Hello,

We build small robots and assembly machines, and need an AC servo motor for their axes: a 200 W motor for a 200 V three-phase drive, with built-in position feedback and two short flying leads. We expect to take 30,000 a year. It is a mid-priced product: cost matters, but so does a smooth axis.

The motor must give 0.64 N m continuously at 3000 rpm and 1.91 N m at peak, and run up to 5000 rpm. Its shaft carries a belt pulley that pulls with 196 N at 20 mm from the mounting face, and may be pushed in with 68 N. No brake is needed.

It bolts to our existing plates: 60 mm square flange, pilot 50 h7 and 3 mm high, four 5.5 mm holes on a 70 mm circle, plain shaft 14 h6 ending 30 mm from the mounting face. We drive the M5 screws from the motor's side. Behind that face we have 85 mm. Only the lead outlets may stand outside the flange's square, on one side, up to 50 mm from the shaft's axis. The motor rides on moving arms, so keep it under 1.2 kg.

Feedback must give at least 100,000 counts a turn over a 5 V serial RS-485 link, and keep count of turns while the machine is off; our drive has the battery. The leads end in Mini Universal Mate-N-Lok plugs, four-way for power and earth, nine-way for feedback.

The motor works in dry, dusty indoor air of up to 40 °C, on a metal plate 250 mm square and 6 mm thick. The winding must stay below 130 °C.

A small-motor maker will build it. Its press dies give one piece a stroke and hold about 0.01 mm.

The designer's answer:

**1. What the brief asks of the structure**

Rated output is 0.64 N m × 314 rad/s = 201 W. The pulley load sets the bearings, the 85 mm sets the length of every section, and the 60 mm square with screws driven from behind sets the cross-section.

I divide the length into front bracket 12, stack 32.5, rear bracket 10.5 and encoder cover 21: 76 mm in all.

A smaller motor with a gearhead loses at once. At 3:1 its rotor would turn at 15,000 rpm when the output turns at 5000, and the gears add length and backlash. The rotor sits directly on the output shaft.

**2. The stack is the housing**

The yoke is 59.6 mm square and forms the motor's skin, clamped between two die-cast brackets by four M3 × 45 bolts. The alternative is a stack inside an aluminium tube. Behind the teeth that face its flats, the yoke has only 2.8 mm of iron. It needs about 2.2, half the 4.4 mm tooth, because the flux divides there. A 2 mm tube wall inside the same square would leave 0.8 mm.

A groove of 5 mm radius runs down all four corners behind the flange. It leaves about 4.5 mm round each mounting screw's axis, so an 8.5 mm M5 head and its key pass. At the groove's root the casting's 0.6 mm fillet would reach about 0.1 mm up under the head's rim and tilt it, so the four seats are spot-faced to 9 mm, 0.2 mm deep.

**3. Getting copper into closed slots**

There are twelve teeth and eight poles, with one coil on each tooth. The bobbins end only 4.8 mm beyond the active iron, which suits the short body.

- *Needle winding through slot openings* loses. Finished coils lie about 0.5 mm apart, and no needle passes there.
- *Chosen:* the stator is split into an inner star of teeth and a closed outer yoke. Bobbins are wound on a machine, pushed on from outside, and the yoke is shrunk over them.

The tooth ends are 0.04 mm over the yoke's notches on the diameter. At 150 °C the yoke grows by 54 × 12e-6 × 130 = 0.08 mm, so it slides on with about 0.04 to spare. The last star sheet has shorter teeth and leads the star in. Bridges 0.5 mm thick join the teeth at the bore; they saturate, so little flux leaks through them.

Each coil has 70 turns of 0.45 mm wire. At 1.7 A that is 1.7 / 0.159 = 10.7 A/mm². Four coils in series make 2.5 ohm a phase, and the copper loses 3 × 1.7² × 2.5 = 22 W cold. Such a density needs a good heat path, so the winding is potted in filled epoxy, whose nose is bedded in the front bracket. Slot film folded down both sides of each coil puts two plies between phases.

**4. Torque without cogging**

Sixteen NdFeB magnets lie in two rows on a core 24 mm across flats. With their 0.2 mm aramid band they reach 30 mm, in a 31 mm bore: an air gap of 0.5. At 5000 rpm each 2.5 g magnet pulls outward with about 9 N, which bond and band share.

Twelve teeth and eight poles cog every 15°. The rows stand 7.5° apart, which cancels that. One sheet does for both rows: its key stands 3.75° off a pole, and the rear pack is turned over.

| | Needed | Winding gives, less 0.03 drag (estimate) |
|---|---|---|
| Rated, 1.7 A | 0.64 N m | 0.68 N m |
| Peak, 5.1 A | 1.91 N m | 1.97 N m |

At 5000 rpm the back EMF is about 127 V between lines, below the 200 V supply.

**5. A pulley at one end, a glass disc at the other**

The bearing centres are 49.5 mm apart, and the pull acts 25 mm in front of the first. The front bearing carries 196 × 74.5 / 49.5 = 295 N, the rear one 99 N. A 6002 fits behind the 14 mm shaft end; with a rating of 5.6 kN its fatigue life is (5600 / 295)³ million turns, about 38,000 h at 3000 rpm. A 6000 goes behind. The C45 shaft sees 196 × 25 / 332 = 15 MPa at the front bearing.

One bearing must be fixed and one must slide. Fixing the front one would put the disc 60 mm from the fixed point; fixing the rear one puts it about 10 mm away, so heat hardly changes the 0.4 mm gap to the sensor. A screwed retainer clamps the rear bearing, and a wave washer preloads the front one with 35 N. An inward push of 68 N adds to that, so the retainer holds 103 N.

**6. Position feedback**

A glass disc with 2048 lines, an index and absolute tracks is read by light. Interpolated 64-fold it gives 131,072 counts. The chips that interpolate, count turns and drive RS-485 aren't in the model yet; the board must get them. A pin in the hub runs in a shaft keyway cut in line with the rotor's, so the index starts within about a degree of the poles. Slots in the encoder base trim the rest, by about 4° each way. A moulded ring keeps dust off the disc and holds the emitter, whose leads plug into sockets. Nothing is soldered near the glass.

**7. Leads**

- The power lead passes a rubber grommet and is potted in a moulded hood with a ring crimped on its jacket, so a pull stops there. Its phase cores are soldered to a ring-shaped board behind the coils.
- The rear bracket's window is open toward the stack, so the bracket slides on past these cores.
- The earth core ends in a lug screwed into the rear bracket.
- The encoder lead is potted in a stiff elbow on the cover. Its wires lie in a spare turn, so the cover can be laid aside before they are unplugged.

**8. Making it at 30,000 a year**

- *Brackets, cover, encoder base:* A380, die-cast with draft, and with stock on the faces to be turned or milled.
- *Sheets:* M400-50A, 0.5 mm, stamped. Star and rotor sheets interlock by half-sheared pegs; the yoke is welded in the corner grooves and painted outside.
- *Shaft:* turned, knurled, milled and ground.
- *Bobbins, hood, elbow:* PBT-GF30, moulded with slides. *Dust ring:* polycarbonate.
- *Retainer:* hard 301 strip, stamped. *Hub:* aluminium, turned.
- *Bought:* bearings, magnets, disc, emitter, sensor, plugs, seals, screws, warning sign.

With one piece a stroke, yoke and star sheets need dies of their own, and the strip inside the yoke is not used for the star. That costs steel.

**9. Assembly and service**

1. Stack and weld the yoke; wind and wrap the bobbins; push them on the star; shrink the yoke over.
2. Pot the power lead in its hood, solder its phase cores into the ring board and the board to the coil pins, test, and pot the stator.
3. Press the packs on the shaft, bond and band the magnets, balance, and press on the front bearing.
4. Lay the front bracket face down. Add wave washer, rotor and stator.
5. Screw the earth lug into the rear bracket, slide that on, and fit bolts, rear bearing and retainer.
6. Fit encoder base, dust ring, disc and board; trim the phase.
7. Stick the warning sign on the cover. Plug in the encoder wires, close the cover, and fit the plugs.

The encoder can be reached through four cover screws. If its base is moved, it must be phased again.

**10. Check against the brief**

| Target | Verdict |
|---|---|
| 0.64 and 1.91 N m | To be tested; the peak has only 3% in hand, and if it falls short the stack must grow |
| 5000 rpm on 200 V | To be tested; 127 V estimated |
| 196 N at 20 mm | Met: 15 MPa in the shaft, 45 with a notch factor of 3, where C45 bears about 200 in rotating bending; 38,000 h at the front bearing (no life is asked). Grease life when hot is to be tested |
| 68 N inward | Met: the retainer's 103 N is 5% of the 6000's static rating, 1.96 kN, and adds about 20 MPa to each of its screws |
| Mounting sizes | Met: flange 60, pilot 49.99 × 3, four 5.5 holes on 70, shaft 13.995 × 30; the front is turned flat at the pilot's 3 mm. A boss round the shaft only 0.5 mm higher would need a plate whose bore is open there, and the existing plates may not be. The M5 heads' seating on the spot-faces is to be tested |
| 85 mm length | Met: 76 |
| Outlets within 50 mm of the axis | Met: 41.9 at the hood, 40.8 at the elbow |
| 1.2 kg | About 0.9 to 1.0 estimated; to be weighed |
| 100,000 counts | 131,072 by design; interpolation to be tested |
| Turns kept when off | To be tested with the drive's battery, after working out how to pulse emitter and sensor, which draw 30 mA if left on |
| Winding below 130 °C | To be tested; about 105 estimated |
| Dusty air | To be tested |
| Smooth axis | To be tested; the 7.5° between the rows should cancel the main cogging |
| Plugs | Met: four-way and nine-way, on leads of about 0.3 m |
| 5 V serial link | To be tested with the drive once its chip is chosen |
| Mid price | Not costed; the cost at this volume must be worked out |
| 30,000 a year | Not shown: 183 sheets a motor make 5.5 million strokes, whose press hours are to be worked out |

Weak spots still open:

- The shaft has no seal, only a gap and shielded bearings. Cover and outlets are sealed. If dust gets in under test, the front bearing needs rubber seals.
- The encoder base is screwed straight to the bracket. With 39 W lost at 1.0 to 1.3 K/W it reaches 80 to 90 °C, so its board needs parts for 105 °C. The bare housing gets about as hot and burns a hand laid on it, so the cover's end carries a hot-surface warning sign, and the manual must tell the machine's builder to keep the motor out of reach. Whether the buyer can do so is still to be asked.
- An outward pull above the 35 N preload lets the shaft move by the rear bearing's end play, at most about 0.14 mm. The buyer must say whether such a pull occurs; if so, the wave washer must be stiffer.

design.py (build123d, millimetres) builds the pieces and their assembly, and ends with product, the parts list, where each made piece names the folder of its shop programs. Its other words: bodies: what moves as one, the first standing still; joins: how the copies of a body hold; joints: a tree, each at 0 in the pose drawn; flexible: thin and springy; cables: drawn only; order: each copy with the way it comes from, and how far; show: about six seconds of the product at work; stands: false if it is held, hung or bolted down; mounted: what a wall, door or bench holds; part_of: the larger machine; in_place: wound, tied or threaded where it sits; yearly: how many are made in a year; spec: the ratings, loads, sizes and flows of such a product; drives: what moves each axis; tools: tool points with their payload. Part 1 of 3:

FILE: design.py
"""200 W AC servo motor with a 60 mm flange, an optical encoder and two coiled leads.

Round pieces are built along their own Z with +Y up, and laid along the product's x.
Stations (names ending in _X) are measured from the mounting face toward the encoder.
"""

import math

from build123d import *


# Mounting face: 60 mm servo flange, pilot 50 h7, 4 x 5.5 on PCD 70, shaft 14 h6 x 30
FLANGE, FLANGE_T, FLANGE_CORNER_D = 60, 6, 81
PILOT_D, PILOT_H = 49.99, 3
SHAFT_HOLE_D = 16.5
MOUNT_PCD, MOUNT_D, MOUNT_SEAT_D, MOUNT_SEAT_DEPTH = 70, 5.5, 9, 0.2
OUTPUT_D, OUTPUT_L = 14, 30
AXIS_Z = FLANGE / 2

# Body section: a square whose corners are relieved for the mounting screws
BODY, RELIEF_AT, RELIEF_R, EDGE_R = 59.6, 20, 5, 1.5
FRONT_L, REAR_L, COVER_L = 12, 10.5, 21
DRAFT, CORE_DRAFT, CAST_R, STOCK, LEAD_IN = 1, 2.5, 0.6, 0.5, 0.3
BOLT_AT, BOLT_HOLE_D, BOLT_L, LUG_L = (17, 26.5), 3.4, 45, 5.5
BOLT_RELIEF_R, BOLT_WASHER_D, BOLT_WASHER_T, BOLT_TAP_L = 3.1, 5.6, 1, 7.5
PITCH = {2: 0.4, 2.5: 0.45, 3: 0.5}

# Stator: 12 teeth, a star of teeth shrunk into a closed, twelve-sided yoke
SHEET_T, ACTIVE_SHEETS, FRONT_SHEETS, REAR_SHEETS = 0.5, 58, 3, 4
TEETH, BORE_D, TOOTH_W, SHOE_AT, SHOE_W, BRIDGE_T, BRIDGE_W = 12, 31, 4.4, 16.3, 6, 0.5, 2.2
YOKE_AT, KEY_ANGLE, KEY_R, KEY_TIGHT, KEY_ENTRY, SHEET_R, BOND = 26.3, 30, 3.8, 0.02, 0.2, 0.25, 0.02
DIMPLE_D, DIMPLE_H, DIMPLE_TIGHT, STAR_DIMPLE_R = 1.2, 0.25, 0.02, 24.5
SPIGOT_D, SPIGOT_H, SPIGOT_PLAY, CAVITY_D = 57, 1.3, 0.06, 55
ACTIVE_L = ACTIVE_SHEETS * SHEET_T
ACTIVE_X = FRONT_L + FRONT_SHEETS * SHEET_T
MIDDLE_X = ACTIVE_X + ACTIVE_L / 2
REAR_X = ACTIVE_X + ACTIVE_L + REAR_SHEETS * SHEET_T
COVER_X = REAR_X + REAR_L

# Bobbins, coils, their wraps, their connection board and the resin round them all
TURNS, WIRE_D, COIL_OHMS = 70, 0.45, 0.62
BOBBIN_WALL, BOBBIN_PLAY, BOBBIN_END_PLAY, WINDING_H = 0.8, 0.05, 0.3, 8.2
COIL_BUILD, FLANGE_RIM, FLANGE_END_RIM = (1.25, 3.45), 0.12, 0.25  # at the foot and at the top; the flanges stand over the wire by their rims
WRAP_T, WRAP_R, WRAP_L, WRAP_LEG, WRAP_PLAY = 0.125, 0.15, 36, 9.9, 0.02
BLOCK_W, BLOCK_L, BLOCK_H = 6.4, 3.5, 1.5
PIN_D, PIN_L, PIN_GRIP, PIN_SPAN = 0.6, 4.4, 2, 4.2
RING_BOARD_D, RING_BOARD_BORE, RING_BOARD_T, RING_PIN_HOLE_D = 52.4, 30.6, 1, 0.85
PHASE_PAD_AT, PHASE_PITCH, PHASE_HOLE_D, PHASE_TEETH = 21.5, 4.6, 1.2, (2, 3, 4)
RESIN_PLAY, RESIN_CLEAR, RESIN_X, RESIN_RECESS = 0.15, 0.5, 50, (10.2, 0.7)
WINDOW = (TOOTH_W + 2 * BOBBIN_PLAY, ACTIVE_L + 2 * BOBBIN_END_PLAY)
FORMER = (WINDOW[0] + 2 * BOBBIN_WALL, WINDOW[1] + 2 * BOBBIN_WALL)
INNER_FLANGE, OUTER_FLANGE = [(FORMER[0] + 2 * (build + FLANGE_RIM), FORMER[1] + 2 * (build + FLANGE_END_RIM)) for build in COIL_BUILD]
BOBBIN_H, BLOCK_END = WINDING_H + 2 * BOBBIN_WALL, WINDOW[1] / 2 + BLOCK_L
PIN_AT, WRAP_AT = SHOE_AT + BOBBIN_WALL - BLOCK_H / 2, SHOE_AT + BOBBIN_H
PIN_X, RING_BOARD_X = MIDDLE_X + BLOCK_END - PIN_GRIP, MIDDLE_X + OUTER_FLANGE[1] / 2
PIN_ANGLE = math.degrees(math.atan2(PIN_SPAN / 2, PIN_AT))
PIN_R = math.hypot(PIN_SPAN / 2, PIN_AT)
TOOTH_ANGLES, SLOT_HALF = [360 / TEETH * k for k in range(TEETH)], 180 / TEETH

# Rotor: 8 poles in two rows, half a cogging pitch apart; air gap 0.5
POLES, SKEW, PACK_SHEETS, CORE_FLATS, CORE_BORE, RIB_W, RIB_H, CORE_DIMPLE_R = 8, 7.5, 30, 24, 16, 0.8, 0.6, 10
MAGNET_W, MAGNET_T, MAGNET_EDGE, MAGNET_L, BAND_T = 8.9, 2.8, 2, 14.5, 0.2
BALANCE_D, BALANCE_BORE, BALANCE_T = 28, 16.1, 1.5
PACK_L = PACK_SHEETS * SHEET_T
PACK_X = MIDDLE_X - PACK_L

# Bearings (bore, outside, width): a sliding 6002 in front, a clamped 6000 behind
FRONT_BEARING, REAR_BEARING = (15, 32, 9), (10, 26, 8)
FRONT_BEARING_X, REAR_BEARING_X, BEARING_TIGHT, SEAT_PLAY = 0.5, 50.5, 0.01, 0.01
WAVE_D, WAVE_BORE, WAVE_T, WAVE_ROOM, WAVE_SQUEEZE, WAVES = 31.4, 26, 0.3, 1.2, 0.2, 3
FRONT_HUB_D, FRONT_HUB_X, RIBS, FRONT_RIB_W, FRONT_RIB_X, FRONT_POCKET_X = 36.4, 9.5, 8, 2, 7.5, 2
REAR_HUB_D, REAR_LIP_D, REAR_LIP_T, REAR_HUB_BEVEL, END_WALL_X = 30.6, 21, 1.5, (2, 2.5), 54
RETAINER_D, RETAINER_BORE, RETAINER_T, RETAINER_PCD, RETAINER_HOLE_D = 37.8, 21, 1.2, 31.6, 2.8
RETAINER_ANGLES, RETAINER_BOSS_D, RETAINER_TAP_L = (60, 180, 300), 5.6, 5.3
RETAINER_NIP = 0.25  # even the narrowest 6000 (7.88) stands 0.1 proud of its seat: the retainer dishes onto its rim and clamps it
RETAINER_X = REAR_BEARING_X + REAR_BEARING[2]
SEAT_TOP_X = RETAINER_X - RETAINER_NIP

# Shaft
CENTRE_D, CENTRE_DEPTH, JOURNAL_X, RELIEF_W, RELIEF_DEPTH = 2, 1, -1.5, 1, 0.15
COLLAR_D, KNURL_D, NECK_D, STUB_D, STUB_X, STUB_TAP_L = 18, 16.06, 13, 8, 63.9, 6.5
# Two keyways in one line clock the rotor's packs and the encoder's hub, and so the disc's index to the poles
KEY_W, KEY_PLAY, KEY_H, KEYWAY_DEPTH, HUB_PIN_X, HUB_PIN_L, HUB_PIN_CREST_D = 2, 0.03, 0.9, 1.1, 61.2, 5, 2.1

# Encoder: glass disc on the shaft, emitter in front of it, sensor on the board behind it
COVER_PILOT_D, BASE_X, REGISTER_D, REGISTER_EDGE = 53, 57, 39, 0.1
BASE_D, BASE_T, BASE_PLAY, POST_PCD, POST_D, POST_TAP_L = 51, 3, 0.04, 45, 4.4, 5.5
POST_ANGLES, SLOT_ANGLES, SLOT_W, SLOT_L = (30, 150, 270), (90, 210, 330), 2.7, 3
DOWEL_ANGLES, DOWEL_D, DOWEL_L, DOWEL_IN, DOWEL_POST_D, DOWEL_PLAY, REAM_STOCK = (180, 300), 2, 6, 3, 3.8, 0.05, 0.15
HUB_D, HUB_FLANGE_D, HUB_FLANGE_T, HUB_BORE_L, HUB_NOSE_L = 13, 18, 1.2, 5.7, 1.5
DISC_D, DISC_BORE, DISC_T, DISC_X, TRACK_R = 33, 12, 1, 65, 14.5
DUST_RING_D, DUST_RING_WALL, DUST_RING_PLAY, FORK_W, FORK_R = 40.4, 1.2, 0.25, 6.6, 21.6
HOLDER_W, HOLDER_FOOT, HOLDER_T = 7.6, 1.5, 2.4
GUIDE_W, GUIDE_R, GUIDE_H, GUIDE_MOUTH_D, GUIDE_D = 5.8, 24.2, 6.7, 1.6, 0.6
LED_D, LED_FLANGE_D, LED_FLANGE_T, LED_H, LED_LENS_H, LED_LEAD_D, LED_PITCH = 4.7, 5.4, 0.4, 2.2, 0.8, 0.45, 2.54
LED_SOCKET_D, LED_SOCKET_L, LED_SOCKET_RIM, LED_SOCKET_FINGER, LED_SOCKET_GRIP = 1.4, 3, (1.8, 0.35), (1.8, 0.06), 0.06
BOARD_X, BOARD_T, BOARD_D, BOARD_BORE, BOARD_FLAT, BOARD_HOLE_D, BOARD_NOTCH_D, LED_HOLE_D = 67.3, 1.2, 50.4, 8, 19.5, 2.2, 5, 1.45
SENSOR, SOCKET, SOCKET_AT = (5, 5, 0.9), (12, 4.05, 4.25), (1, 12.3)
BOARD_PLUG, SOCKET_PITCH, LOOP_X = (10, 5.7, 2.2), 1.25, 72.6

# Encoder cover
COVER_D, COVER_EDGE_R, COVER_WALL, COVER_PLAY, EAR_T, COVER_HOLE_D, COVER_TAP_L = 58, 2.5, 2, 0.08, 3.5, 2.4, 5.2
CORD, GLAND_DEPTH, GLAND_L = 1, 0.8, 1.3
SIGN_SIDE, SIGN_EDGE_R, SIGN_T = 25, 1.5, 0.1
BUSH_X, BUSH_PAD_W, BUSH_PAD_AT, BUSH_HOLE_D, BUSH_HOLE_L = 65.5, 15, 29.8, 9, 5

# Lead outlets. The bracket's window is open toward the stack, so that the bracket slides on past the wires
PAD_W, PAD_AT, WINDOW_W, WINDOW_X, WINDOW_R, WINDOW_DEPTH = 26.4, 29.85, 11, (45.8, 53.4), 2.2, 4.6
OUTLET_W, OUTLET_H, OUTLET_L, OUTLET_ROOF, NOSE_D, NOSE_L, NOSE_BORE, LEAD_H = 13.4, 11.2, 15.5, 1.2, 10.8, 4, 8.8, 5.5
OUTLET_EAR_W, OUTLET_EAR_L, OUTLET_EAR_T, OUTLET_SCREW_X, OUTLET_SCREW_SPAN, OUTLET_TAP_L = 25.6, 7.6, 2.5, 51.2, 21.2, 3.3
SKIRT_H, SKIRT_WALL, SKIRT_PLAY = 3.2, 0.8, 0.1
GASKET_L, GASKET_W, GASKET_T, STOP_D, STOP_H = 12.6, 15, 1, 3.8, 0.8  # the stops leave the soft gasket squeezed by a fifth
GROMMET_L, GROMMET_COLLAR, GROMMET_SQUEEZE = 4.4, 1.2, 0.2
JACKET_RING, CORE_PITCH, CORE_BEND_R = (8, 6.8, 2.2), 2.2, 7.1  # outside, bore as crimped and length; the cores' lay and their turn in the hood
BUSH_D, BUSH_H, BUSH_ROOF, BUSH_BORE, BUSH_NOSE_D, BUSH_NOSE_L, BUSH_NOSE_BORE, BUSH_LEAD_H = 11, 11, 1.4, 6.6, 9.2, 10.5, 7.2, 5.6
BUSH_FOOT_D, BUSH_FOOT_T, BUSH_EAR_W, BUSH_SCREW_SPAN, BUSH_NECK_L, BUSH_PLAY, BUSH_ANGLE = 14, 2.8, 5.2, 15.8, 3, 0.1, 120
BUSH_JACKET_AT, BUSH_BEND_R, BUNDLE_D = 2.4, 3.4, 2.6
EARTH_R, EARTH_ANGLE, EARTH_BOSS_D, EARTH_BOSS_H, EARTH_LOOP_R = 21.2, 270, 6.6, 1.4, 22.5
EARTH_LUG_T, EARTH_LUG_L, EARTH_BARREL, EARTH_WASHER_T = 0.8, 9, 3, 0.4

# Leads, as they lie coiled on the motor
POWER_D, SIGNAL_D, POWER_WIRE_D, SIGNAL_WIRE_D = 7.2, 6.2, 2, 0.8
POWER_COIL = [(19.5, -2, 68), (5.5, -15.5, 69.5), (6, -33, 69.5), (22, -46.5, 72), (35.5, -45.5, 75.5), (52, -33, 77), (56, -18.5, 78.5),
              (50.5, -3, 77.5), (35.5, 7, 75.5), (18, 10.5, 77.5), (3.5, 4.5, 79), (-5, -10.5, 78.5)]
SIGNAL_COIL = [(46, 20, 65.5), (24.5, 14.5, 65.5), (4.5, -3.5, 63.5), (-3, -22.5, 63), (2, -34.5, 63), (15.5, -42, 63.5), (38, -39, 64.5),
               (59.5, -33.5, 66), (72, -22.5, 70.5), (73, -3.5, 74), (60.5, 11.5, 74)]
POWER_SLEEVE_AT = Plane((2, -31.5, 78), x_dir=(0.8, 0.63, 0), z_dir=(0.63, -0.8, 0.03))
SIGNAL_SLEEVE_AT = Plane((30, 18.8, 74), x_dir=(0.15, -1, 0), z_dir=(-1, -0.15, 0))
POWER_SLEEVE, SIGNAL_SLEEVE = (POWER_D, 5, 0.8, 17.5, 27), (SIGNAL_D, 3.4, 0.5, 21.5, 33)  # jacket, wires, wall, on the jacket, length

# Plugs: TE Mini Universal Mate-N-Lok, 4 and 9 ways on a pitch of 4.14
PLUG_PITCH, PLUG_RIM, PLUG_BODY_L, PLUG_L, SILO = 4.14, 1.6, 14.5, 23.7, 3.7
CAVITY_BORE, CAVITY_NECK_D, CAVITY_NECK, CONTACT_FROM = 2.9, 1.9, (11, 13), 4
POWER_PLUG_AT = Plane((44, -59, 75.7), z_dir=(0.9, -0.2, -0.42), x_dir=(0, -0.42, 0.2)) * Rot(0, 0, 115)
SIGNAL_PLUG_AT = Plane((-17.5, 7, 70), z_dir=(-0.33, -0.35, -0.88), x_dir=(0.95, -0.22, -0.27)).location

# Cable ties: the plane of each, the strands in it (across, up, radius), and its head's place and lean
TIE_W, TIE_T, TIE_HEAD = 4.4, 1.1, (7.5, 4.6, 7)
COIL_TIE_AT = Plane((23.5, 8, 72), x_dir=(0.12, 1, 0), z_dir=(1, -0.12, 0))
COIL_TIE = [(-9.8, -4.2, 4.7), (-5.2, 2, 5), (2.6, 4.6, 4.2), (10.5, 2, 4), (7.6, -5.6, 4.3)], (7.6, 7.6, -20)
SLEEVE_TIE_AT = Plane((16.5, -50, 78.7), x_dir=(0.42, 0.9, 0), z_dir=(0.9, -0.42, 0.1))
SLEEVE_TIE = [(0, 0, 3.4), (5.7, -7.4, 4.6), (9.7, -14.3, 4.7)], (-3.3, 1.9, 60)


def polar(r, angle):
    return r * math.cos(math.radians(angle)), r * math.sin(math.radians(angle))


def turned(corner, angle):
    """A corner (x, y) or (x, y, radius), turned about the origin."""
    c, s = polar(1, angle)
    return (corner[0] * c - corner[1] * s, corner[0] * s + corner[1] * c, *corner[2:])


def lean(length, angle=DRAFT):
    return length * math.tan(math.radians(angle))


def four(x, y):
    return [(x, y), (-x, y), (-x, -y), (x, -y)]


def outline(corners, plane=Plane.XY):
    """A closed sketch through corners (x, y), rounded where they are (x, y, radius)."""
    with BuildSketch(plane) as sketch:
        Polygon(*[c[:2] for c in corners], align=None)
        for radius in sorted({c[2] for c in corners if len(c) == 3}):
            spots = [c[:2] for c in corners if c[2:] == (radius,)]
            fillet([v for v in sketch.vertices() if any(math.dist((v.X, v.Y), spot) < 0.001 for spot in spots)], radius)
    return sketch.sketch


def half_section(corners):
    """The sketch of a round piece, as (radius, z) corners."""
    return outline(corners, Plane.XZ)


def body_corners(size):
    """The square with relieved corners, size across its flats."""
    half, relief = size / 2, RELIEF_AT + (size - BODY) / 2
    quarter = [(half, relief, EDGE_R), (relief, relief, RELIEF_R), (relief, half, EDGE_R)]
    return [turned(c, angle) for angle in (0, 90, 180, 270) for c in quarter]


def drafted_body(size, z, length):
    """The body's section, standing on z and leaning in by the draft."""
    with BuildPart() as block:
        extrude(outline(body_corners(size), Plane.XY.offset(z)), amount=length)
        draft(block.faces().sort_by(Axis.Z)[1:-1], Plane.XY.offset(z), DRAFT)
    return block.part


def drilled_depth(d, thread_l):
    """A blind tapped hole is drilled two pitches past its thread."""
    return thread_l + 2 * PITCH[d]


def tapped_section(d, thread_l, face):
    """A blind tapped hole that goes down from the face at z, with its drill's point."""
    core, floor = (d - PITCH[d]) / 2, face - drilled_depth(d, thread_l)
    return half_section([(0, face), (0, floor - lean(core, 20)), (core, floor), (core, face - thread_l), (d / 2, face - thread_l), (d / 2, face)])


def tapped_hole(d, thread_l, face):
    with BuildPart() as hole:
        revolve(tapped_section(d, thread_l, face), Axis.Z)
    return hole.part


def along_tooth(r, angle):
    """A place at radius r whose Z points outward, and whose Y runs along the axis."""
    return Rot(0, 0, angle) * Plane((r, 0, 0), x_dir=(0, 1, 0), z_dir=(1, 0, 0)).location


def ring(outside, bore, length, edge=0):
    with BuildPart() as piece:
        with BuildSketch():
            Circle(outside / 2)
            Circle(bore / 2, mode=Mode.SUBTRACT)
        extrude(amount=length)
        if edge:
            chamfer(piece.edges().filter_by(GeomType.CIRCLE).group_by(SortBy.RADIUS)[-1], edge)
    return piece.part


BOLTS = four(*BOLT_AT)
COVER_SCREWS = STACKING_HOLES = four(*BOLT_AT[::-1])
MOUNT_HOLES = [polar(MOUNT_PCD / 2, angle) for angle in (45, 135, 225, 315)]
RETAINER_SCREWS = [polar(RETAINER_PCD / 2, angle) for angle in RETAINER_ANGLES]
POSTS = [polar(POST_PCD / 2, angle) for angle in POST_ANGLES]
BASE_SCREWS = [polar(POST_PCD / 2, angle) for angle in SLOT_ANGLES]
DOWELS = [polar(POST_PCD / 2, angle) for angle in DOWEL_ANGLES]
BUSH_SCREWS = [(0, side * BUSH_SCREW_SPAN / 2) for side in (1, -1)]
EARTH_SCREW = polar(EARTH_R, EARTH_ANGLE)
COIL_PINS = [polar(PIN_R, angle + side * PIN_ANGLE) for angle in TOOTH_ANGLES for side in (1, -1)]
PHASE_PADS = [(side * PHASE_PITCH, PHASE_PAD_AT) for side in (1, 0, -1)]
LED_HOLES = [(POST_PCD / 2, side * LED_PITCH / 2) for side in (1, -1)]
SPIGOT_R, CAVITY_R = (SPIGOT_D - SPIGOT_PLAY) / 2, CAVITY_D / 2
FRONT_SEAT_R, REAR_SEAT_R = (FRONT_BEARING[1] + SEAT_PLAY) / 2, (REAR_BEARING[1] + SEAT_PLAY) / 2
FRONT_FLOOR_X = FRONT_BEARING_X - WAVE_ROOM
FRONT_PARTING = -STOCK


# Castings


def front_pocket():
    """What is cored out between two ribs of the front bracket."""
    with BuildPart() as pocket:
        with BuildSketch(Plane.XY.offset(FRONT_RIB_X)) as mouth:
            Circle(CAVITY_R - 1)
            Circle(FRONT_HUB_D / 2 + 0.8, mode=Mode.SUBTRACT)
            apex = FRONT_RIB_W / 2 / math.sin(math.pi / RIBS)
            add(outline([(apex, 0), (FLANGE, -lean(FLANGE - apex, 180 / RIBS)), (FLANGE, lean(FLANGE - apex, 180 / RIBS))]), mode=Mode.INTERSECT)
            fillet(mouth.vertices(), 1.6)
        extrude(amount=FRONT_POCKET_X - FRONT_RIB_X)
        draft(pocket.faces().sort_by(Axis.Z)[1:-1], Plane.XY.offset(FRONT_RIB_X), -CORE_DRAFT)
        fillet(pocket.edges().group_by(Axis.Z)[0], 1)
    return pocket.part


def front_casting():
    """The front bracket as it leaves the die, with stock on its fitting faces."""
    size = FLANGE + 2 * lean(STOCK)
    front, tip, hub = -PILOT_H - STOCK, FRONT_L + SPIGOT_H, FRONT_HUB_D / 2
    with BuildPart() as casting:
        with BuildSketch(Plane.XY.offset(FRONT_PARTING)) as flange:
            Rectangle(size, size)
            Circle(FLANGE_CORNER_D / 2, mode=Mode.INTERSECT)
            fillet(flange.vertices(), EDGE_R)
        extrude(amount=FLANGE_T + STOCK, taper=DRAFT)
        add(drafted_body(FLANGE - 2 * lean(FLANGE_T), FLANGE_T, FRONT_L - FLANGE_T + STOCK))
        # The backs of the flange's corners are rounded at their rims, and blend into the reliefs
        fillet(casting.faces().filter_by(Plane.XY).group_by(Axis.Z)[1].edges(), CAST_R)
        # Pilot, and the spigot for the stack
        revolve(half_section([(0, front), (PILOT_D / 2 + STOCK - 0.1, front),
                              (PILOT_D / 2 + STOCK, FRONT_PARTING, CAST_R), (PILOT_D / 2 + 2, FRONT_PARTING), (PILOT_D / 2 + 2, 0), (0, 0)]), Axis.Z)
        with Locations((0, 0, FRONT_L + STOCK)):
            Cone(SPIGOT_R + STOCK, SPIGOT_R + STOCK - 0.1, SPIGOT_H - STOCK, align=(Align.CENTER, Align.CENTER, Align.MIN))
        # Room for the coil ends, and the cored bearing seat
        seat, hole = FRONT_SEAT_R - STOCK, SHAFT_HOLE_D / 2 - STOCK
        revolve(half_section([(0, front), (hole, front), (hole - 0.2, FRONT_PARTING), (hole - 0.15, FRONT_FLOOR_X + STOCK),
                              (seat - 0.25, FRONT_FLOOR_X + STOCK, 0.8), (seat + 0.2, FRONT_HUB_X), (hub, FRONT_HUB_X, 0.8),
                              (hub + 0.1, FRONT_RIB_X, 0.6), (CAVITY_R - lean(tip - FRONT_RIB_X, CORE_DRAFT), FRONT_RIB_X, 0.6), (CAVITY_R, tip), (0, tip)]),
                Axis.Z, mode=Mode.SUBTRACT)
        with PolarLocations(0, RIBS):
            add(front_pocket(), mode=Mode.SUBTRACT)
    return casting.part


def make_front_bracket():
    far, front, tip, hole = FLANGE_CORNER_D, -PILOT_H, FRONT_L + SPIGOT_H, SHAFT_HOLE_D / 2
    with BuildPart() as bracket:
        add(front_casting())
        # Mounting face and pilot, flat in front
        revolve(half_section([(far, 0), (PILOT_D / 2, 0), (PILOT_D / 2, LEAD_IN - PILOT_H), (PILOT_D / 2 - LEAD_IN, front),
                              (0, front), (0, front - 1), (far, front - 1)]), Axis.Z, mode=Mode.SUBTRACT)
        # Face and spigot for the stack
        revolve(half_section([(far, FRONT_L), (far, tip), (SPIGOT_R - LEAD_IN, tip), (SPIGOT_R, tip - LEAD_IN), (SPIGOT_R, FRONT_L)]), Axis.Z, mode=Mode.SUBTRACT)
        # Seat 32 H6 for the 6002, and the shaft's hole
        revolve(half_section([(0, front), (hole, front), (hole, FRONT_FLOOR_X), (FRONT_SEAT_R, FRONT_FLOOR_X), (FRONT_SEAT_R, FRONT_HUB_X - STOCK),
                              (FRONT_SEAT_R + STOCK, FRONT_HUB_X), (0, FRONT_HUB_X)]), Axis.Z, mode=Mode.SUBTRACT)
        with Locations(*MOUNT_HOLES):
            Hole(MOUNT_D / 2)
        # Spot-faces that clear the cast fillet from under the screws' heads
        with Locations(*[(x, y, FLANGE_T - MOUNT_SEAT_DEPTH) for x, y in MOUNT_HOLES]):
            Cylinder(MOUNT_SEAT_D / 2, FRONT_L, align=(Align.CENTER, Align.CENTER, Align.MIN), mode=Mode.SUBTRACT)
        with Locations(*BOLTS):
            add(tapped_hole(3, BOLT_TAP_L, FRONT_L), mode=Mode.SUBTRACT)
    return bracket.part


def rear_z(x):
    """A station in the rear bracket's own coordinates."""
    return x - REAR_X


def rear_casting():
    """The rear bracket as it leaves the die, with stock on its fitting faces."""
    back, wall, lip = REAR_L + STOCK, rear_z(END_WALL_X), rear_z(REAR_BEARING_X) - REAR_LIP_T
    step, top, floor = rear_z(BASE_X) + STOCK, rear_z(SEAT_TOP_X) + STOCK, rear_z(REAR_BEARING_X) + STOCK
    pilot, register, hub, seat, hole = COVER_PILOT_D / 2 + STOCK, REGISTER_D / 2 + STOCK, REAR_HUB_D / 2, REAR_SEAT_R - STOCK, REAR_LIP_D / 2
    with BuildPart() as casting:
        add(drafted_body(BODY + 2 * lean(STOCK), -STOCK, back + STOCK))
        # Reliefs for the heads of the through bolts, rounded where they meet the flats
        x, y = (v - BOLT_RELIEF_R - lean(back - LUG_L) for v in BOLT_AT)
        for sx, sy in four(1, 1):
            corners = [(sx * x, sy * y, BOLT_RELIEF_R), (sx * BODY / 2, sy * y), (sx * BODY / 2, sy * BODY), (sx * x, sy * BODY)]
            extrude(outline(corners[::sx * sy], Plane.XY.offset(back)), amount=back - LUG_L, dir=(0, 0, -1), taper=DRAFT, mode=Mode.SUBTRACT)
        fillet([e for e in casting.edges().filter_by_position(Axis.Z, LUG_L + 1, back - 1) if abs(e.center().Y) > BODY / 2 - 1], CAST_R)
        # Pad for the power outlet
        with BuildSketch(Plane.XY.offset(-STOCK)):
            with Locations((0, PAD_AT + STOCK - 1)):
                Rectangle(PAD_W, 2)
        extrude(amount=back + STOCK, taper=DRAFT)
        # Spigot for the stack; pilot for the cover and register for the encoder base
        revolve(half_section([(0, -SPIGOT_H), (SPIGOT_R + STOCK - 0.1, -SPIGOT_H), (SPIGOT_R + STOCK, -STOCK), (pilot + 1, back), (pilot, back, CAST_R),
                              (pilot - 0.1, step), (register, step, CAST_R), (register - 0.1, top), (0, top)]), Axis.Z)
        # Room for coil ends, board and wires, and the cored bearing seat, whose hub is bevelled away from the coils' pins
        revolve(half_section([(0, -SPIGOT_H), (CAVITY_R, -SPIGOT_H), (CAVITY_R - lean(wall + SPIGOT_H, CORE_DRAFT), wall, 1.5),
                              (hub + 0.15, wall, 1), (hub, lip + REAR_HUB_BEVEL[1], 1), (hub - REAR_HUB_BEVEL[0], lip, 0.8), (hole, lip), (hole + 0.1, floor),
                              (seat - 0.2, floor, 0.8), (seat + 0.2, top), (0, top)]), Axis.Z, mode=Mode.SUBTRACT)
        for x, y in RETAINER_SCREWS:
            with Locations((x, y, lip + 2)):
                Cone(RETAINER_BOSS_D / 2 - 0.25, RETAINER_BOSS_D / 2, wall - lip - 1.3, align=(Align.CENTER, Align.CENTER, Align.MIN))
        # Boss for the earth screw
        with Locations((*EARTH_SCREW, wall - EARTH_BOSS_H)):
            Cone(EARTH_BOSS_D / 2, EARTH_BOSS_D / 2 + 0.2, EARTH_BOSS_H + 0.5, align=(Align.CENTER, Align.CENTER, Align.MIN))
    return casting.part


def make_rear_bracket():
    far, step, top, floor = BODY, rear_z(BASE_X), rear_z(SEAT_TOP_X), rear_z(REAR_BEARING_X)
    pilot, register = COVER_PILOT_D / 2, REGISTER_D / 2
    with BuildPart() as bracket:
        add(rear_casting())
        # Face and spigot for the stack
        revolve(half_section([(far, 0), (SPIGOT_R, 0), (SPIGOT_R, LEAD_IN - SPIGOT_H), (SPIGOT_R - LEAD_IN, -SPIGOT_H), (far, -SPIGOT_H)]), Axis.Z, mode=Mode.SUBTRACT)
        # Faces and pilots for cover and encoder, and the seat 26 H6 for the 6000
        revolve(half_section([(far, REAR_L), (far, top + 1), (0, top + 1), (0, floor), (REAR_SEAT_R, floor), (REAR_SEAT_R, top - LEAD_IN), (REAR_SEAT_R + LEAD_IN, top),
                              (register - REGISTER_EDGE, top), (register, top - REGISTER_EDGE), (register, step),
                              (pilot - LEAD_IN, step), (pilot, step - LEAD_IN), (pilot, REAR_L)]), Axis.Z, mode=Mode.SUBTRACT)
        with Locations(*BOLTS):
            Hole(BOLT_HOLE_D / 2)
        with Locations(*COVER_SCREWS):
            add(tapped_hole(2, COVER_TAP_L, REAR_L), mode=Mode.SUBTRACT)
        with Locations(*RETAINER_SCREWS):
            add(tapped_hole(2.5, RETAINER_TAP_L, top), mode=Mode.SUBTRACT)
        with Locations(*BASE_SCREWS):
            Hole(2 / 2)
        with Locations(EARTH_SCREW):
            Hole(3 / 2)
        # The outlet's pad, its open window for the wires and its two blind tapped holes
        pad = Plane((0, PAD_AT, 0), x_dir=(-1, 0, 0), z_dir=(0, 1, 0))
        with BuildSketch(pad):
            Rectangle(BODY, BODY)
        extrude(amount=1, mode=Mode.SUBTRACT)
        with BuildSketch(pad):
            with Locations((0, rear_z(WINDOW_X[1]))):
                RectangleRounded(WINDOW_W, 2 * REAR_L, WINDOW_R, align=(Align.CENTER, Align.MAX))
        extrude(amount=-WINDOW_DEPTH, mode=Mode.SUBTRACT)
        with Locations(pad), Locations(*[(side * OUTLET_SCREW_SPAN / 2, rear_z(OUTLET_SCREW_X)) for side in (1, -1)]):
            add(tapped_hole(2, OUTLET_TAP_L, 0), mode=Mode.SUBTRACT)
    return bracket.part


def cover_casting():
    """The encoder cover as it leaves the die, with stock on its foot and its pad."""
    bore, rim = COVER_PILOT_D / 2 - 0.3, COVER_D / 2
    with BuildPart() as casting:
        revolve(half_section([(0, -STOCK), (rim, -STOCK), (rim - lean(COVER_L + STOCK), COVER_L, COVER_EDGE_R), (0, COVER_L)]), Axis.Z)
        # The ears continue the side faces of the rear bracket
        with BuildSketch(Plane.XY.offset(-STOCK)):
            RectangleRounded(BODY - 2 * lean(REAR_L - STOCK), 2 * (RELIEF_AT - lean(REAR_L - STOCK)), EDGE_R)
        extrude(amount=EAR_T + STOCK, taper=DRAFT)
        with BuildSketch(Plane.XY.offset(-STOCK)):
            with Locations((0, BUSH_PAD_AT + STOCK - 2)):
                Rectangle(BUSH_PAD_W, 4)
        extrude(amount=COVER_L + STOCK - 1, taper=DRAFT)
        revolve(half_section([(0, -STOCK), (bore, -STOCK), (bore - lean(COVER_L - COVER_WALL, 1.5), COVER_L - COVER_WALL, 1), (0, COVER_L - COVER_WALL)]),
                Axis.Z, mode=Mode.SUBTRACT)
    return casting.part


COVER_BORE_R, GLAND_R, COVER_BORE_L = (COVER_PILOT_D + COVER_PLAY) / 2, COVER_PILOT_D / 2 + GLAND_DEPTH, BASE_X + BASE_T - COVER_X


def make_cover():
    with BuildPart() as cover:
        add(cover_casting())
        # Foot, gland for the O-ring, and the bore that sits on the bracket's pilot
        revolve(half_section([(0, -1), (BODY, -1), (BODY, 0), (GLAND_R + LEAD_IN, 0), (GLAND_R, LEAD_IN), (GLAND_R, GLAND_L), (COVER_BORE_R, GLAND_L),
                              (COVER_BORE_R, COVER_BORE_L), (COVER_BORE_R - 1, COVER_BORE_L + 1), (0, COVER_BORE_L + 1)]), Axis.Z, mode=Mode.SUBTRACT)
        with Locations(*COVER_SCREWS):
            Hole(COVER_HOLE_D / 2)
        # Pad, hole and two tapped holes for the lead's bush
        pad = Plane((0, BUSH_PAD_AT, BUSH_X - COVER_X), x_dir=(0, 0, 1), z_dir=(0, 1, 0))
        with BuildSketch(pad):
            Rectangle(BODY, BODY)
        extrude(amount=1, mode=Mode.SUBTRACT)
        with BuildSketch(pad):
            Circle(BUSH_HOLE_D / 2)
            with Locations(*[turned(at, BUSH_ANGLE) for at in BUSH_SCREWS]):
                Circle(2 / 2)
        extrude(amount=-BUSH_HOLE_L, mode=Mode.SUBTRACT)
        with Locations(pad):
            Cone(BUSH_HOLE_D / 2, BUSH_HOLE_D / 2 + LEAD_IN, LEAD_IN, align=(Align.CENTER, Align.CENTER, Align.MAX), mode=Mode.SUBTRACT)
    return cover.part


def make_warning_sign():
    """A printed triangle, point up, on the cover's end."""
    with BuildPart() as sign:
        extrude(outline([(*polar(SIGN_SIDE / math.sqrt(3), angle), SIGN_EDGE_R) for angle in (90, 210, 330)]), amount=SIGN_T)
    return sign.part


POST_H = BOARD_X - BASE_X


def base_casting():
    """The encoder base as it leaves the die: a ring with three posts for screws, two for dowels, and three slots for phasing."""
    bore = REGISTER_D / 2 - STOCK
    with BuildPart() as casting:
        revolve(half_section([(bore, -STOCK), (BASE_D / 2, -STOCK), (BASE_D / 2 - lean(BASE_T + STOCK, 2), BASE_T), (bore + 0.2, BASE_T)]), Axis.Z)
        for spots, d in ((POSTS, POST_D), (DOWELS, DOWEL_POST_D)):
            with Locations(*[(x, y, BASE_T) for x, y in spots]):
                Cone(d / 2 + lean(POST_H - BASE_T, 1.5), d / 2, POST_H - BASE_T + STOCK, align=(Align.CENTER, Align.CENTER, Align.MIN))
        with BuildSketch(Plane.XY.offset(BASE_T)):
            with PolarLocations(POST_PCD / 2, len(SLOT_ANGLES), SLOT_ANGLES[0]):
                SlotCenterToCenter(SLOT_L, SLOT_W, rotation=90)
        extrude(amount=-BASE_T - STOCK, taper=CORE_DRAFT, mode=Mode.SUBTRACT)
    return casting.part


DOWEL_REAM_L, DOWEL_DRILL_L = DOWEL_IN + 0.5, DOWEL_IN + 1.5


def make_encoder_base():
    bore, drilled = (REGISTER_D + BASE_PLAY) / 2, (DOWEL_D - REAM_STOCK) / 2
    with BuildPart() as base:
        add(base_casting())
        revolve(half_section([(0, -1), (BASE_D, -1), (BASE_D, 0), (bore + LEAD_IN, 0), (bore, LEAD_IN), (bore, POST_H), (BASE_D, POST_H),
                              (BASE_D, POST_H + 1), (0, POST_H + 1)]), Axis.Z, mode=Mode.SUBTRACT)
        with Locations(*POSTS):
            add(tapped_hole(2, POST_TAP_L, POST_H), mode=Mode.SUBTRACT)
        # Holes 2 H7 for the dowels that locate the board
        with Locations(*[(x, y, POST_H) for x, y in DOWELS]):
            Hole(DOWEL_D / 2, DOWEL_REAM_L)
            Hole(drilled, DOWEL_DRILL_L)
        with Locations(*[(x, y, POST_H - DOWEL_DRILL_L) for x, y in DOWELS]):
            Cone(0, drilled, lean(drilled, 20), align=(Align.CENTER, Align.CENTER, Align.MAX), mode=Mode.SUBTRACT)
    return base.part


# Stator


STAR_DIMPLES = [polar(STAR_DIMPLE_R, angle) for angle in TOOTH_ANGLES]


def lamination(face, dimples, pierced):
    """A sheet of an interlocked pack: half-sheared pegs on top, and under them the pits that grip the pegs of the sheet before.
    The sheet that ends a pack is pierced there instead."""
    with BuildPart() as sheet:
        extrude(face, amount=SHEET_T)
        with BuildSketch():
            with Locations(*dimples):
                Circle(DIMPLE_D / 2)
        extrude(amount=SHEET_T if pierced else DIMPLE_H, mode=Mode.SUBTRACT)
        if not pierced:
            with BuildSketch(Plane.XY.offset(SHEET_T)):
                with Locations(*dimples):
                    Circle((DIMPLE_D + DIMPLE_TIGHT) / 2)
            extrude(amount=DIMPLE_H)
    return sheet.part


def key_corners(over=0):
    """The notch in the yoke, and the tooth's end that is so much over it: a round-nosed wedge, which centres itself."""
    base, half = YOKE_AT + over / math.cos(math.radians(KEY_ANGLE)), TOOTH_W / 2
    return [(base, -half, SHEET_R), (base + lean(half, KEY_ANGLE), 0, KEY_R + over), (base, half, SHEET_R)]


def star_corners(over):
    """Twelve straight teeth on their shoes, joined at the bore by bridges so thin that they saturate."""
    shoe = [(SHOE_AT, TOOTH_W / 2, SHEET_R), (SHOE_AT, SHOE_W / 2, SHEET_R)]
    bridge = [turned((BORE_D / 2 + BRIDGE_T, y, SHEET_R), SLOT_HALF) for y in (-BRIDGE_W / 2, BRIDGE_W / 2)]
    tooth = [(x, -y, r) for x, y, r in shoe[::-1]] + key_corners(over) + shoe + bridge
    return [turned(c, angle) for angle in TOOTH_ANGLES for c in tooth]


def star_face(over):
    with BuildSketch() as face:
        add(outline(star_corners(over)))
        Circle(BORE_D / 2, mode=Mode.SUBTRACT)
    return face.sketch


def make_star_sheet():
    return lamination(star_face(KEY_TIGHT), STAR_DIMPLES, pierced=False)


def make_star_entry_sheet():
    """It ends the pack, and its shorter teeth lead the star into the yoke."""
    return lamination(star_face(-KEY_ENTRY), STAR_DIMPLES, pierced=True)


def yoke_corners():
    """A flat behind each coil, with the notch for its tooth."""
    side = [*key_corners(), (YOKE_AT, lean(YOKE_AT, SLOT_HALF), 2 * SHEET_R)]
    return [turned(c, angle) for angle in TOOTH_ANGLES for c in side]


def make_yoke_sheet():
    """With its stacking holes it is the same at every quarter turn, and is stacked turned, which evens out the strip's crown."""
    with BuildPart() as sheet:
        extrude(outline(body_corners(BODY)), amount=SHEET_T)
        extrude(outline(yoke_corners()), amount=SHEET_T, mode=Mode.SUBTRACT)
        with Locations(*BOLTS, *STACKING_HOLES):
            Hole(BOLT_HOLE_D / 2)
    return sheet.part


def make_end_sheet():
    """The first and last sheets have a wider bore, which takes the brackets' spigots."""
    with BuildPart() as sheet:
        extrude(outline(body_corners(BODY)), amount=SHEET_T)
        Hole(SPIGOT_D / 2)
        with Locations(*BOLTS, *STACKING_HOLES):
            Hole(BOLT_HOLE_D / 2)
    return sheet.part


def bobbin_body():
    """Z points outward along the tooth, Y toward the encoder."""
    with BuildPart() as body:
        # The inner flange's edges follow the slot
        with BuildSketch(Plane.XY.offset(BOBBIN_WALL)):
            RectangleRounded(*INNER_FLANGE, 1.5)
        extrude(amount=-BOBBIN_WALL, taper=SLOT_HALF)
        with BuildSketch():
            RectangleRounded(*FORMER, BOBBIN_WALL)
        extrude(amount=BOBBIN_H)
        with BuildSketch(Plane.XY.offset(BOBBIN_WALL + WINDING_H)):
            RectangleRounded(*OUTER_FLANGE, 3)
        extrude(amount=BOBBIN_WALL)
        # Block for the two pins, beyond the stack's end
        with Locations((0, BLOCK_END, BOBBIN_WALL)):
            Box(BLOCK_W, BLOCK_L - LEAD_IN, BLOCK_H, align=(Align.CENTER, Align.MAX, Align.MAX))
    return body.part


def make_bobbin():
    with BuildPart() as bobbin:
        add(bobbin_body())
        with BuildSketch(Plane.XZ.offset(-BLOCK_END)):
            with Locations(*[(side * PIN_SPAN / 2, PIN_AT - SHOE_AT) for side in (1, -1)]):
                Circle(PIN_D / 2)
        extrude(amount=PIN_GRIP, mode=Mode.SUBTRACT)
        # The tooth's window is narrowest in its middle, and has a lead-in at its foot
        for z, way in ((0, 1), (BOBBIN_H, -1)):
            with BuildSketch(Plane.XY.offset(z)):
                Rectangle(WINDOW[0] + 0.06, WINDOW[1] + 0.06)
            extrude(amount=way * BOBBIN_H / 2, taper=0.55, mode=Mode.SUBTRACT)
        with BuildSketch():
            Rectangle(WINDOW[0] + LEAD_IN, WINDOW[1] + LEAD_IN)
        extrude(amount=2 * LEAD_IN, taper=25, mode=Mode.SUBTRACT)
    return bobbin.part


def coil_body():
    """Wound in layers, with more of them toward the yoke, where the slot is wider."""
    with BuildPart() as body:
        for z, build in zip((0, WINDING_H), COIL_BUILD):
            with BuildSketch(Plane.XY.offset(z)):
                RectangleRounded(FORMER[0] + 2 * build, FORMER[1] + 2 * build, BOBBIN_WALL + build)
        loft(ruled=True)
    return body.part


def make_coil():
    with BuildPart() as coil:
        add(coil_body())
        with BuildSketch():
            RectangleRounded(*FORMER, BOBBIN_WALL)
        extrude(amount=WINDING_H, mode=Mode.SUBTRACT)
    return coil.part


WRAP_HALF = lean(WRAP_AT, SLOT_HALF) - (WRAP_PLAY + WRAP_T) / math.cos(math.radians(SLOT_HALF))
WRAP_WINDOW = (WINDOW[0] + 2 * LEAD_IN, WINDOW[1] + LEAD_IN)


def make_coil_wrap():
    """It lies on the bobbin's back, against the yoke, and is folded down both sides of the coil, so that two plies part the phases in every slot."""
    down, out = polar(WRAP_LEG, -90 - SLOT_HALF), polar(WRAP_T, -SLOT_HALF)
    side = [(WRAP_HALF, 0, WRAP_R), (WRAP_HALF + down[0], down[1]), (WRAP_HALF + down[0] + out[0], down[1] + out[1]),
            (WRAP_HALF + lean(WRAP_T, 45 + SLOT_HALF / 2), WRAP_T, WRAP_R + WRAP_T)]
    with BuildPart() as wrap:
        extrude(outline(side + [(-x, *rest) for x, *rest in side[::-1]], Plane.XZ), amount=WRAP_L / 2, both=True)
        with BuildSketch():
            RectangleRounded(*WRAP_WINDOW, 0.5)
        extrude(amount=WRAP_T, mode=Mode.SUBTRACT)
    return wrap.part


def make_coil_pin():
    with BuildPart() as pin:
        Cylinder(PIN_D / 2, PIN_L, align=(Align.CENTER, Align.CENTER, Align.MIN))
        chamfer(pin.edges().sort_by(Axis.Z)[-1], 0.12)
    return pin.part


def make_connection_board():
    with BuildPart() as board:
        with BuildSketch():
            Circle(RING_BOARD_D / 2)
            Circle(RING_BOARD_BORE / 2, mode=Mode.SUBTRACT)
            with Locations(*COIL_PINS):
                Circle(RING_PIN_HOLE_D / 2, mode=Mode.SUBTRACT)
            with Locations(*PHASE_PADS):
                Circle(PHASE_HOLE_D / 2, mode=Mode.SUBTRACT)
        extrude(amount=RING_BOARD_T)
    return board.part


# The phase cores lie on the board, and run straight from their pads to the resin's rim under the outlet: (across, up, station)
PHASE_X = RING_BOARD_X + RING_BOARD_T + POWER_WIRE_D / 2
PHASE_RUNS = [((*pad, PHASE_X), (across, CAVITY_R - 0.7, PHASE_X + rise)) for pad, across, rise in zip(PHASE_PADS, (1.9, -0.9, -1.9), (0, 1.9, 0))]


def make_stator_resin():
    """Poured under vacuum on a mandrel that centres the bore to the end sheets. It buries coils, pins, board and the cores' ends,
    and its nose takes their heat to the front bracket."""
    bore, rim, hub = BORE_D / 2, CAVITY_R - RESIN_PLAY, FRONT_HUB_D / 2 + RESIN_CLEAR
    nose, back, waist, collar = FRONT_RIB_X + RESIN_PLAY, ACTIVE_X + ACTIVE_L, SHOE_AT + BOBBIN_WALL, RING_BOARD_BORE / 2 - 0.4
    with BuildPart() as resin:
        revolve(half_section([(bore, FRONT_HUB_X + RESIN_CLEAR), (hub, FRONT_HUB_X + RESIN_CLEAR, 0.5), (hub + 0.1, nose, 0.5), (rim - lean(ACTIVE_X - nose, CORE_DRAFT), nose, 0.6),
                              (rim, ACTIVE_X), (waist, ACTIVE_X), (waist, back), (rim, back), (rim - lean(RESIN_X - back, CORE_DRAFT), RESIN_X, 0.3), (collar, RESIN_X),
                              (collar, RING_BOARD_X - 0.5), (bore, RING_BOARD_X - 1)]), Axis.Z)
        # Recess for the earth screw's head and its lug
        with Locations((*polar(CAVITY_R, EARTH_ANGLE + 11), RESIN_X)):
            Cylinder(*RESIN_RECESS, align=(Align.CENTER, Align.CENTER, Align.MAX), mode=Mode.SUBTRACT)
        extrude(outline(star_corners(KEY_TIGHT), Plane.XY.offset(ACTIVE_X)), amount=ACTIVE_L, mode=Mode.SUBTRACT)
        with BuildSketch(Plane.XY.offset(MIDDLE_X)):
            RegularPolygon(WRAP_AT + WRAP_T, TEETH, major_radius=False, rotation=SLOT_HALF)
            RegularPolygon(WRAP_AT, TEETH, major_radius=False, rotation=SLOT_HALF, mode=Mode.SUBTRACT)
            with PolarLocations(SHOE_AT + LEAD_IN, TEETH, SLOT_HALF):
                Rectangle(FLANGE / 2, 5 * WRAP_T, align=(Align.MIN, Align.CENTER))
        extrude(amount=WRAP_L / 2, both=True, mode=Mode.SUBTRACT)
        for body, r in ((bobbin_body(), SHOE_AT), (coil_body(), SHOE_AT + BOBBIN_WALL)):
            with Locations(*[Pos(0, 0, MIDDLE_X) * along_tooth(r, angle) for angle in TOOTH_ANGLES]):
                add(body, mode=Mode.SUBTRACT)
        with Locations((0, 0, RING_BOARD_X)):
            add(ring(RING_BOARD_D, RING_BOARD_BORE, RING_BOARD_T), mode=Mode.SUBTRACT)
        with Locations(*[(x, y, PIN_X) for x, y in COIL_PINS]):
            Cylinder(PIN_D / 2, PIN_L, align=(Align.CENTER, Align.CENTER, Align.MIN), mode=Mode.SUBTRACT)
        for start, end in PHASE_RUNS:
            with Locations(Plane(start, z_dir=Vector(end) - Vector(start))):
                Cylinder(POWER_WIRE_D / 2 + BOND, 2 * math.dist(start, end), align=(Align.CENTER, Align.CENTER, Align.MIN), mode=Mode.SUBTRACT)
    return resin.part


# Rotor

CORE_FROM, CORE_TO = PACK_X - BALANCE_T, MIDDLE_X + PACK_L + BALANCE_T
FRONT_SHOULDER_X, REAR_SEAT_TO = FRONT_BEARING_X + FRONT_BEARING[2], RETAINER_X - 0.2
# Steps of the shaft from each of its ends inward: diameter, where the step starts, and the chamfer toward the nearer end
SHAFT_FRONT = [(OUTPUT_D - 0.005, -OUTPUT_L, STOCK), (FRONT_BEARING[0] + BEARING_TIGHT, JOURNAL_X, 0.2), (COLLAR_D, FRONT_SHOULDER_X, LEAD_IN)]
SHAFT_REAR = [(STUB_D - 0.01, STUB_X, LEAD_IN), (REAR_BEARING[0] + BEARING_TIGHT, REAR_SEAT_TO, LEAD_IN), (NECK_D, REAR_BEARING_X, LEAD_IN), (KNURL_D, CORE_TO + STOCK, STOCK), (COLLAR_D, CORE_FROM, 0)]
# Keyways: the radius of the floor, the middle of the round end, and the shoulder at which it is open
KEYWAYS = [(CORE_BORE / 2 - KEYWAY_DEPTH, PACK_X - 0.2, CORE_TO + STOCK), (STUB_D / 2 - KEYWAY_DEPTH, HUB_PIN_X - 0.6, STUB_X)]


def shaft_side(steps, way):
    """The (radius, z) corners of one half of the shaft, from its end inward."""
    corners = []
    for (d, z, edge), following in zip(steps, [*steps[1:], None]):
        corners += [(d / 2 - edge, z), (d / 2, z + way * edge)] if edge else [(d / 2, z)]
        corners += [(d / 2, following[1])] if following else []
    return corners


def make_shaft():
    with BuildPart() as shaft:
        revolve(half_section([(0, CENTRE_DEPTH - OUTPUT_L), (CENTRE_D / 2, -OUTPUT_L), *shaft_side(SHAFT_FRONT, 1), *shaft_side(SHAFT_REAR, -1)[::-1], (0, STUB_X)]), Axis.Z)
        revolve(tapped_section(3, STUB_TAP_L, STUB_X), Axis.Z, mode=Mode.SUBTRACT)
        # Reliefs for the grinding wheel at the shoulders
        for (d, _, _), z in ((SHAFT_FRONT[1], FRONT_SHOULDER_X - RELIEF_W), (SHAFT_REAR[1], REAR_BEARING_X), (SHAFT_REAR[0], REAR_SEAT_TO), (SHAFT_REAR[3], CORE_FROM)):
            with Locations((0, 0, z)):
                add(ring(d + 1, d - 2 * RELIEF_DEPTH, RELIEF_W), mode=Mode.SUBTRACT)
        for floor, start, end in KEYWAYS:
            with BuildSketch(Plane.YZ.offset(floor)):
                with Locations((0, (start + end) / 2)):
                    SlotCenterToCenter(end - start, KEY_W + KEY_PLAY, rotation=90)
            extrude(amount=2 * KEYWAY_DEPTH, mode=Mode.SUBTRACT)
    return shaft.part


POLE_ANGLES = [360 / POLES * k - SKEW / 2 for k in range(POLES)]
CORE_DIMPLES = [polar(CORE_DIMPLE_R, angle) for angle in POLE_ANGLES[1::2]]


def rotor_corners():
    """An octagon with a rib at each corner, between which the magnets lie."""
    half = 180 / POLES
    corner = CORE_FLATS / 2 / math.cos(math.radians(half))
    root = corner - lean(RIB_W / 2, half)
    rib = [(root, -RIB_W / 2), (root + RIB_H, -RIB_W / 2, SHEET_R), (root + RIB_H, RIB_W / 2, SHEET_R), (root, RIB_W / 2)]
    return [turned(c, half + angle) for angle in POLE_ANGLES for c in rib]


def rotor_face():
    """The key in its bore stands half the skew off a pole: the rear pack is turned over, which sets the whole skew."""
    with BuildSketch() as face:
        add(outline(rotor_corners()))
        Circle(CORE_BORE / 2, mode=Mode.SUBTRACT)
        with Locations((CORE_BORE / 2, 0)):
            RectangleRounded(2 * KEY_H, KEY_W, SHEET_R)
    return face.sketch


def make_rotor_sheet():
    return lamination(rotor_face(), CORE_DIMPLES, pierced=False)


def make_rotor_base_sheet():
    return lamination(rotor_face(), CORE_DIMPLES, pierced=True)


def make_magnet():
    """Flat underneath and thinner at its edges, for a smoother field; half a millimetre shorter than its pack."""
    with BuildPart() as magnet:
        with BuildSketch():
            with BuildLine():
                Polyline((MAGNET_EDGE, MAGNET_W / 2), (0, MAGNET_W / 2), (0, -MAGNET_W / 2), (MAGNET_EDGE, -MAGNET_W / 2))
                ThreePointArc((MAGNET_EDGE, -MAGNET_W / 2), (MAGNET_T, 0), (MAGNET_EDGE, MAGNET_W / 2))
            make_face()
        extrude(amount=MAGNET_L)
    return magnet.part


def make_magnet_band():
    over = CORE_FLATS + 2 * MAGNET_T
    return ring(over + 2 * BAND_T, over, 2 * PACK_L)


def make_balance_ring():
    return ring(BALANCE_D, BALANCE_BORE, BALANCE_T)


def bearing_rings(bore, outside, width):
    """The inner ring with its raceway, and the outer ring with its shields and its row of balls."""
    race = bore + 0.32 * (outside - bore)
    ball = 0.27 * (outside - bore)
    with BuildPart() as inner:
        add(ring(race, bore, width))
        with Locations((0, 0, width / 2)):
            Torus((bore + outside) / 4, ball / 2 + 0.02, mode=Mode.SUBTRACT)
    with BuildPart() as outer:
        add(ring(outside, race + 0.3, width, LEAD_IN))
        with Locations((0, 0, width / 2)):
            Torus((bore + outside) / 4, ball / 2)
    return inner.part, outer.part

def make_wave_washer():
    """Drawn a little into the bearing that it preloads."""
    rise = (WAVE_ROOM + WAVE_SQUEEZE - WAVE_T) / 2
    rims = [Edge.make_spline([(*polar(d / 2, a), rise * (1 + math.cos(math.radians(WAVES * a)))) for a in range(0, 360, 10)], periodic=True) for d in (WAVE_BORE, WAVE_D)]
    with BuildPart() as washer:
        add(Solid.extrude(Face.make_surface_from_curves(*rims), (0, 0, WAVE_T)))
    return washer.part


def make_retainer():
    with BuildPart() as plate:
        with BuildSketch():
            Circle(RETAINER_D / 2)
            Circle(RETAINER_BORE / 2, mode=Mode.SUBTRACT)
            with Locations(*RETAINER_SCREWS):
                Circle(RETAINER_HOLE_D / 2, mode=Mode.SUBTRACT)
        extrude(amount=RETAINER_T)
    return plate.part


# Encoder

HUB_SEAT = DISC_X - RETAINER_X
HUB_L, HUB_NOSE_D = HUB_SEAT + HUB_NOSE_L, DISC_BORE - 0.1


def make_encoder_hub():
    """Its screw draws it against the rear bearing's inner ring, and its pin runs in the shaft's keyway.
    The disc is centred on it by its tracks, with the index over the pin, and bonded."""
    with BuildPart() as hub:
        revolve(half_section([(STUB_D / 2 + LEAD_IN, 0), (HUB_D / 2, 0), (HUB_D / 2, HUB_SEAT - HUB_FLANGE_T), (HUB_FLANGE_D / 2, HUB_SEAT - HUB_FLANGE_T),
                              (HUB_FLANGE_D / 2, HUB_SEAT), (HUB_NOSE_D / 2, HUB_SEAT), (HUB_NOSE_D / 2, HUB_L - LEAD_IN), (HUB_NOSE_D / 2 - LEAD_IN, HUB_L),
                              (BOLT_HOLE_D / 2, HUB_L), (BOLT_HOLE_D / 2, HUB_BORE_L), (STUB_D / 2, HUB_BORE_L), (STUB_D / 2, LEAD_IN)]), Axis.Z)
        with BuildSketch(Plane.YZ):
            with Locations((0, HUB_PIN_X - RETAINER_X)):
                Circle(KEY_W / 2)
        extrude(amount=HUB_D, mode=Mode.SUBTRACT)
    return hub.part


def make_hub_pin():
    """Taper-grooved pin DIN 1471: its ridges grip the hub's wall, and run out toward the end in the keyway."""
    with BuildPart() as pin:
        Cone(KEY_W / 2, HUB_PIN_CREST_D / 2, HUB_PIN_L, align=(Align.CENTER, Align.CENTER, Align.MIN))
        chamfer(pin.edges().filter_by(GeomType.CIRCLE), 0.2)
    return pin.part


def make_code_disc():
    return ring(DISC_D, DISC_BORE, DISC_T)


DUST_RING_H, LEAD_WAY_W = POST_H - BASE_T - DUST_RING_PLAY, LED_PITCH + 2


def holder_face():
    with BuildSketch() as face:
        with Locations((TRACK_R, 0)):
            Circle(HOLDER_W / 2)
            Rectangle(DUST_RING_D / 2 - DUST_RING_WALL + 0.3 - TRACK_R, HOLDER_W, align=(Align.MIN, Align.CENTER))
    return face.sketch


def make_dust_ring():
    """Bonded on the base, keyed on its posts and just clear of the board; it holds the emitter."""
    outside, inside = DUST_RING_D / 2, DUST_RING_D / 2 - DUST_RING_WALL
    with BuildPart() as shield:
        revolve(half_section([(inside, 0), (outside, 0), (outside - lean(DUST_RING_H), DUST_RING_H), (inside + lean(DUST_RING_H), DUST_RING_H)]), Axis.Z)
        for angle in POST_ANGLES:
            extrude(outline([turned(c, angle) for c in ((inside + 0.4, -FORK_W / 2), (FORK_R, -FORK_W / 2), (FORK_R, FORK_W / 2), (inside + 0.4, FORK_W / 2))]), amount=HOLDER_FOOT)
        with Locations(*POSTS):
            Cylinder(POST_D / 2 + 0.2, 2 * HOLDER_FOOT, mode=Mode.SUBTRACT)
        with BuildSketch(Plane.XY.offset(HOLDER_FOOT)):
            add(holder_face())
            with Locations((TRACK_R, 0)):
                Circle(LED_D / 2 + BOND, mode=Mode.SUBTRACT)
        extrude(amount=HOLDER_T)
        # Way out for the emitter's leads, and a column whose two funnels hold them upright under the board's sockets
        with BuildSketch(Plane.XY.offset(HOLDER_FOOT)):
            with Locations((GUIDE_R, 0)):
                RectangleRounded(GUIDE_R - inside - 0.4, GUIDE_W, 0.5, align=(Align.MAX, Align.CENTER))
        extrude(amount=GUIDE_H - HOLDER_FOOT, taper=DRAFT)
        with Locations(*[(x, y, HOLDER_FOOT) for x, y in LED_HOLES]):
            Cone(GUIDE_MOUTH_D / 2, GUIDE_D / 2, GUIDE_H - HOLDER_FOOT, align=(Align.CENTER, Align.CENTER, Align.MIN), mode=Mode.SUBTRACT)
        with Locations((outside, 0, 0)):
            Box(4, LEAD_WAY_W, 2 * HOLDER_FOOT, mode=Mode.SUBTRACT)
    return shield.part


def make_emitter():
    """A can with a lens; its two leads are formed round the dust ring to the board."""
    low, reach = -LED_FLANGE_T - 0.45, POST_PCD / 2 - TRACK_R
    with BuildPart() as led:
        revolve(half_section([(0, -LED_FLANGE_T), (LED_FLANGE_D / 2, -LED_FLANGE_T), (LED_FLANGE_D / 2, 0), (LED_D / 2, 0), (LED_D / 2, LED_H), (0, LED_H)]), Axis.Z)
        with Locations((0, 0, LED_H + LED_LENS_H - 2.6)):
            Sphere(2.6, arc_size1=30, align=None)
        for _, y in LED_HOLES:
            with BuildLine() as lead:
                FilletPolyline((0, y, 0), (0, y, low), (reach, y, low), (reach, y, POST_H - BASE_T - HOLDER_FOOT + BOARD_T + 0.8), radius=0.4)
            with BuildSketch(Plane((0, y, 0))):
                Circle(LED_LEAD_D / 2)
            sweep(path=lead.wire())
    return led.part
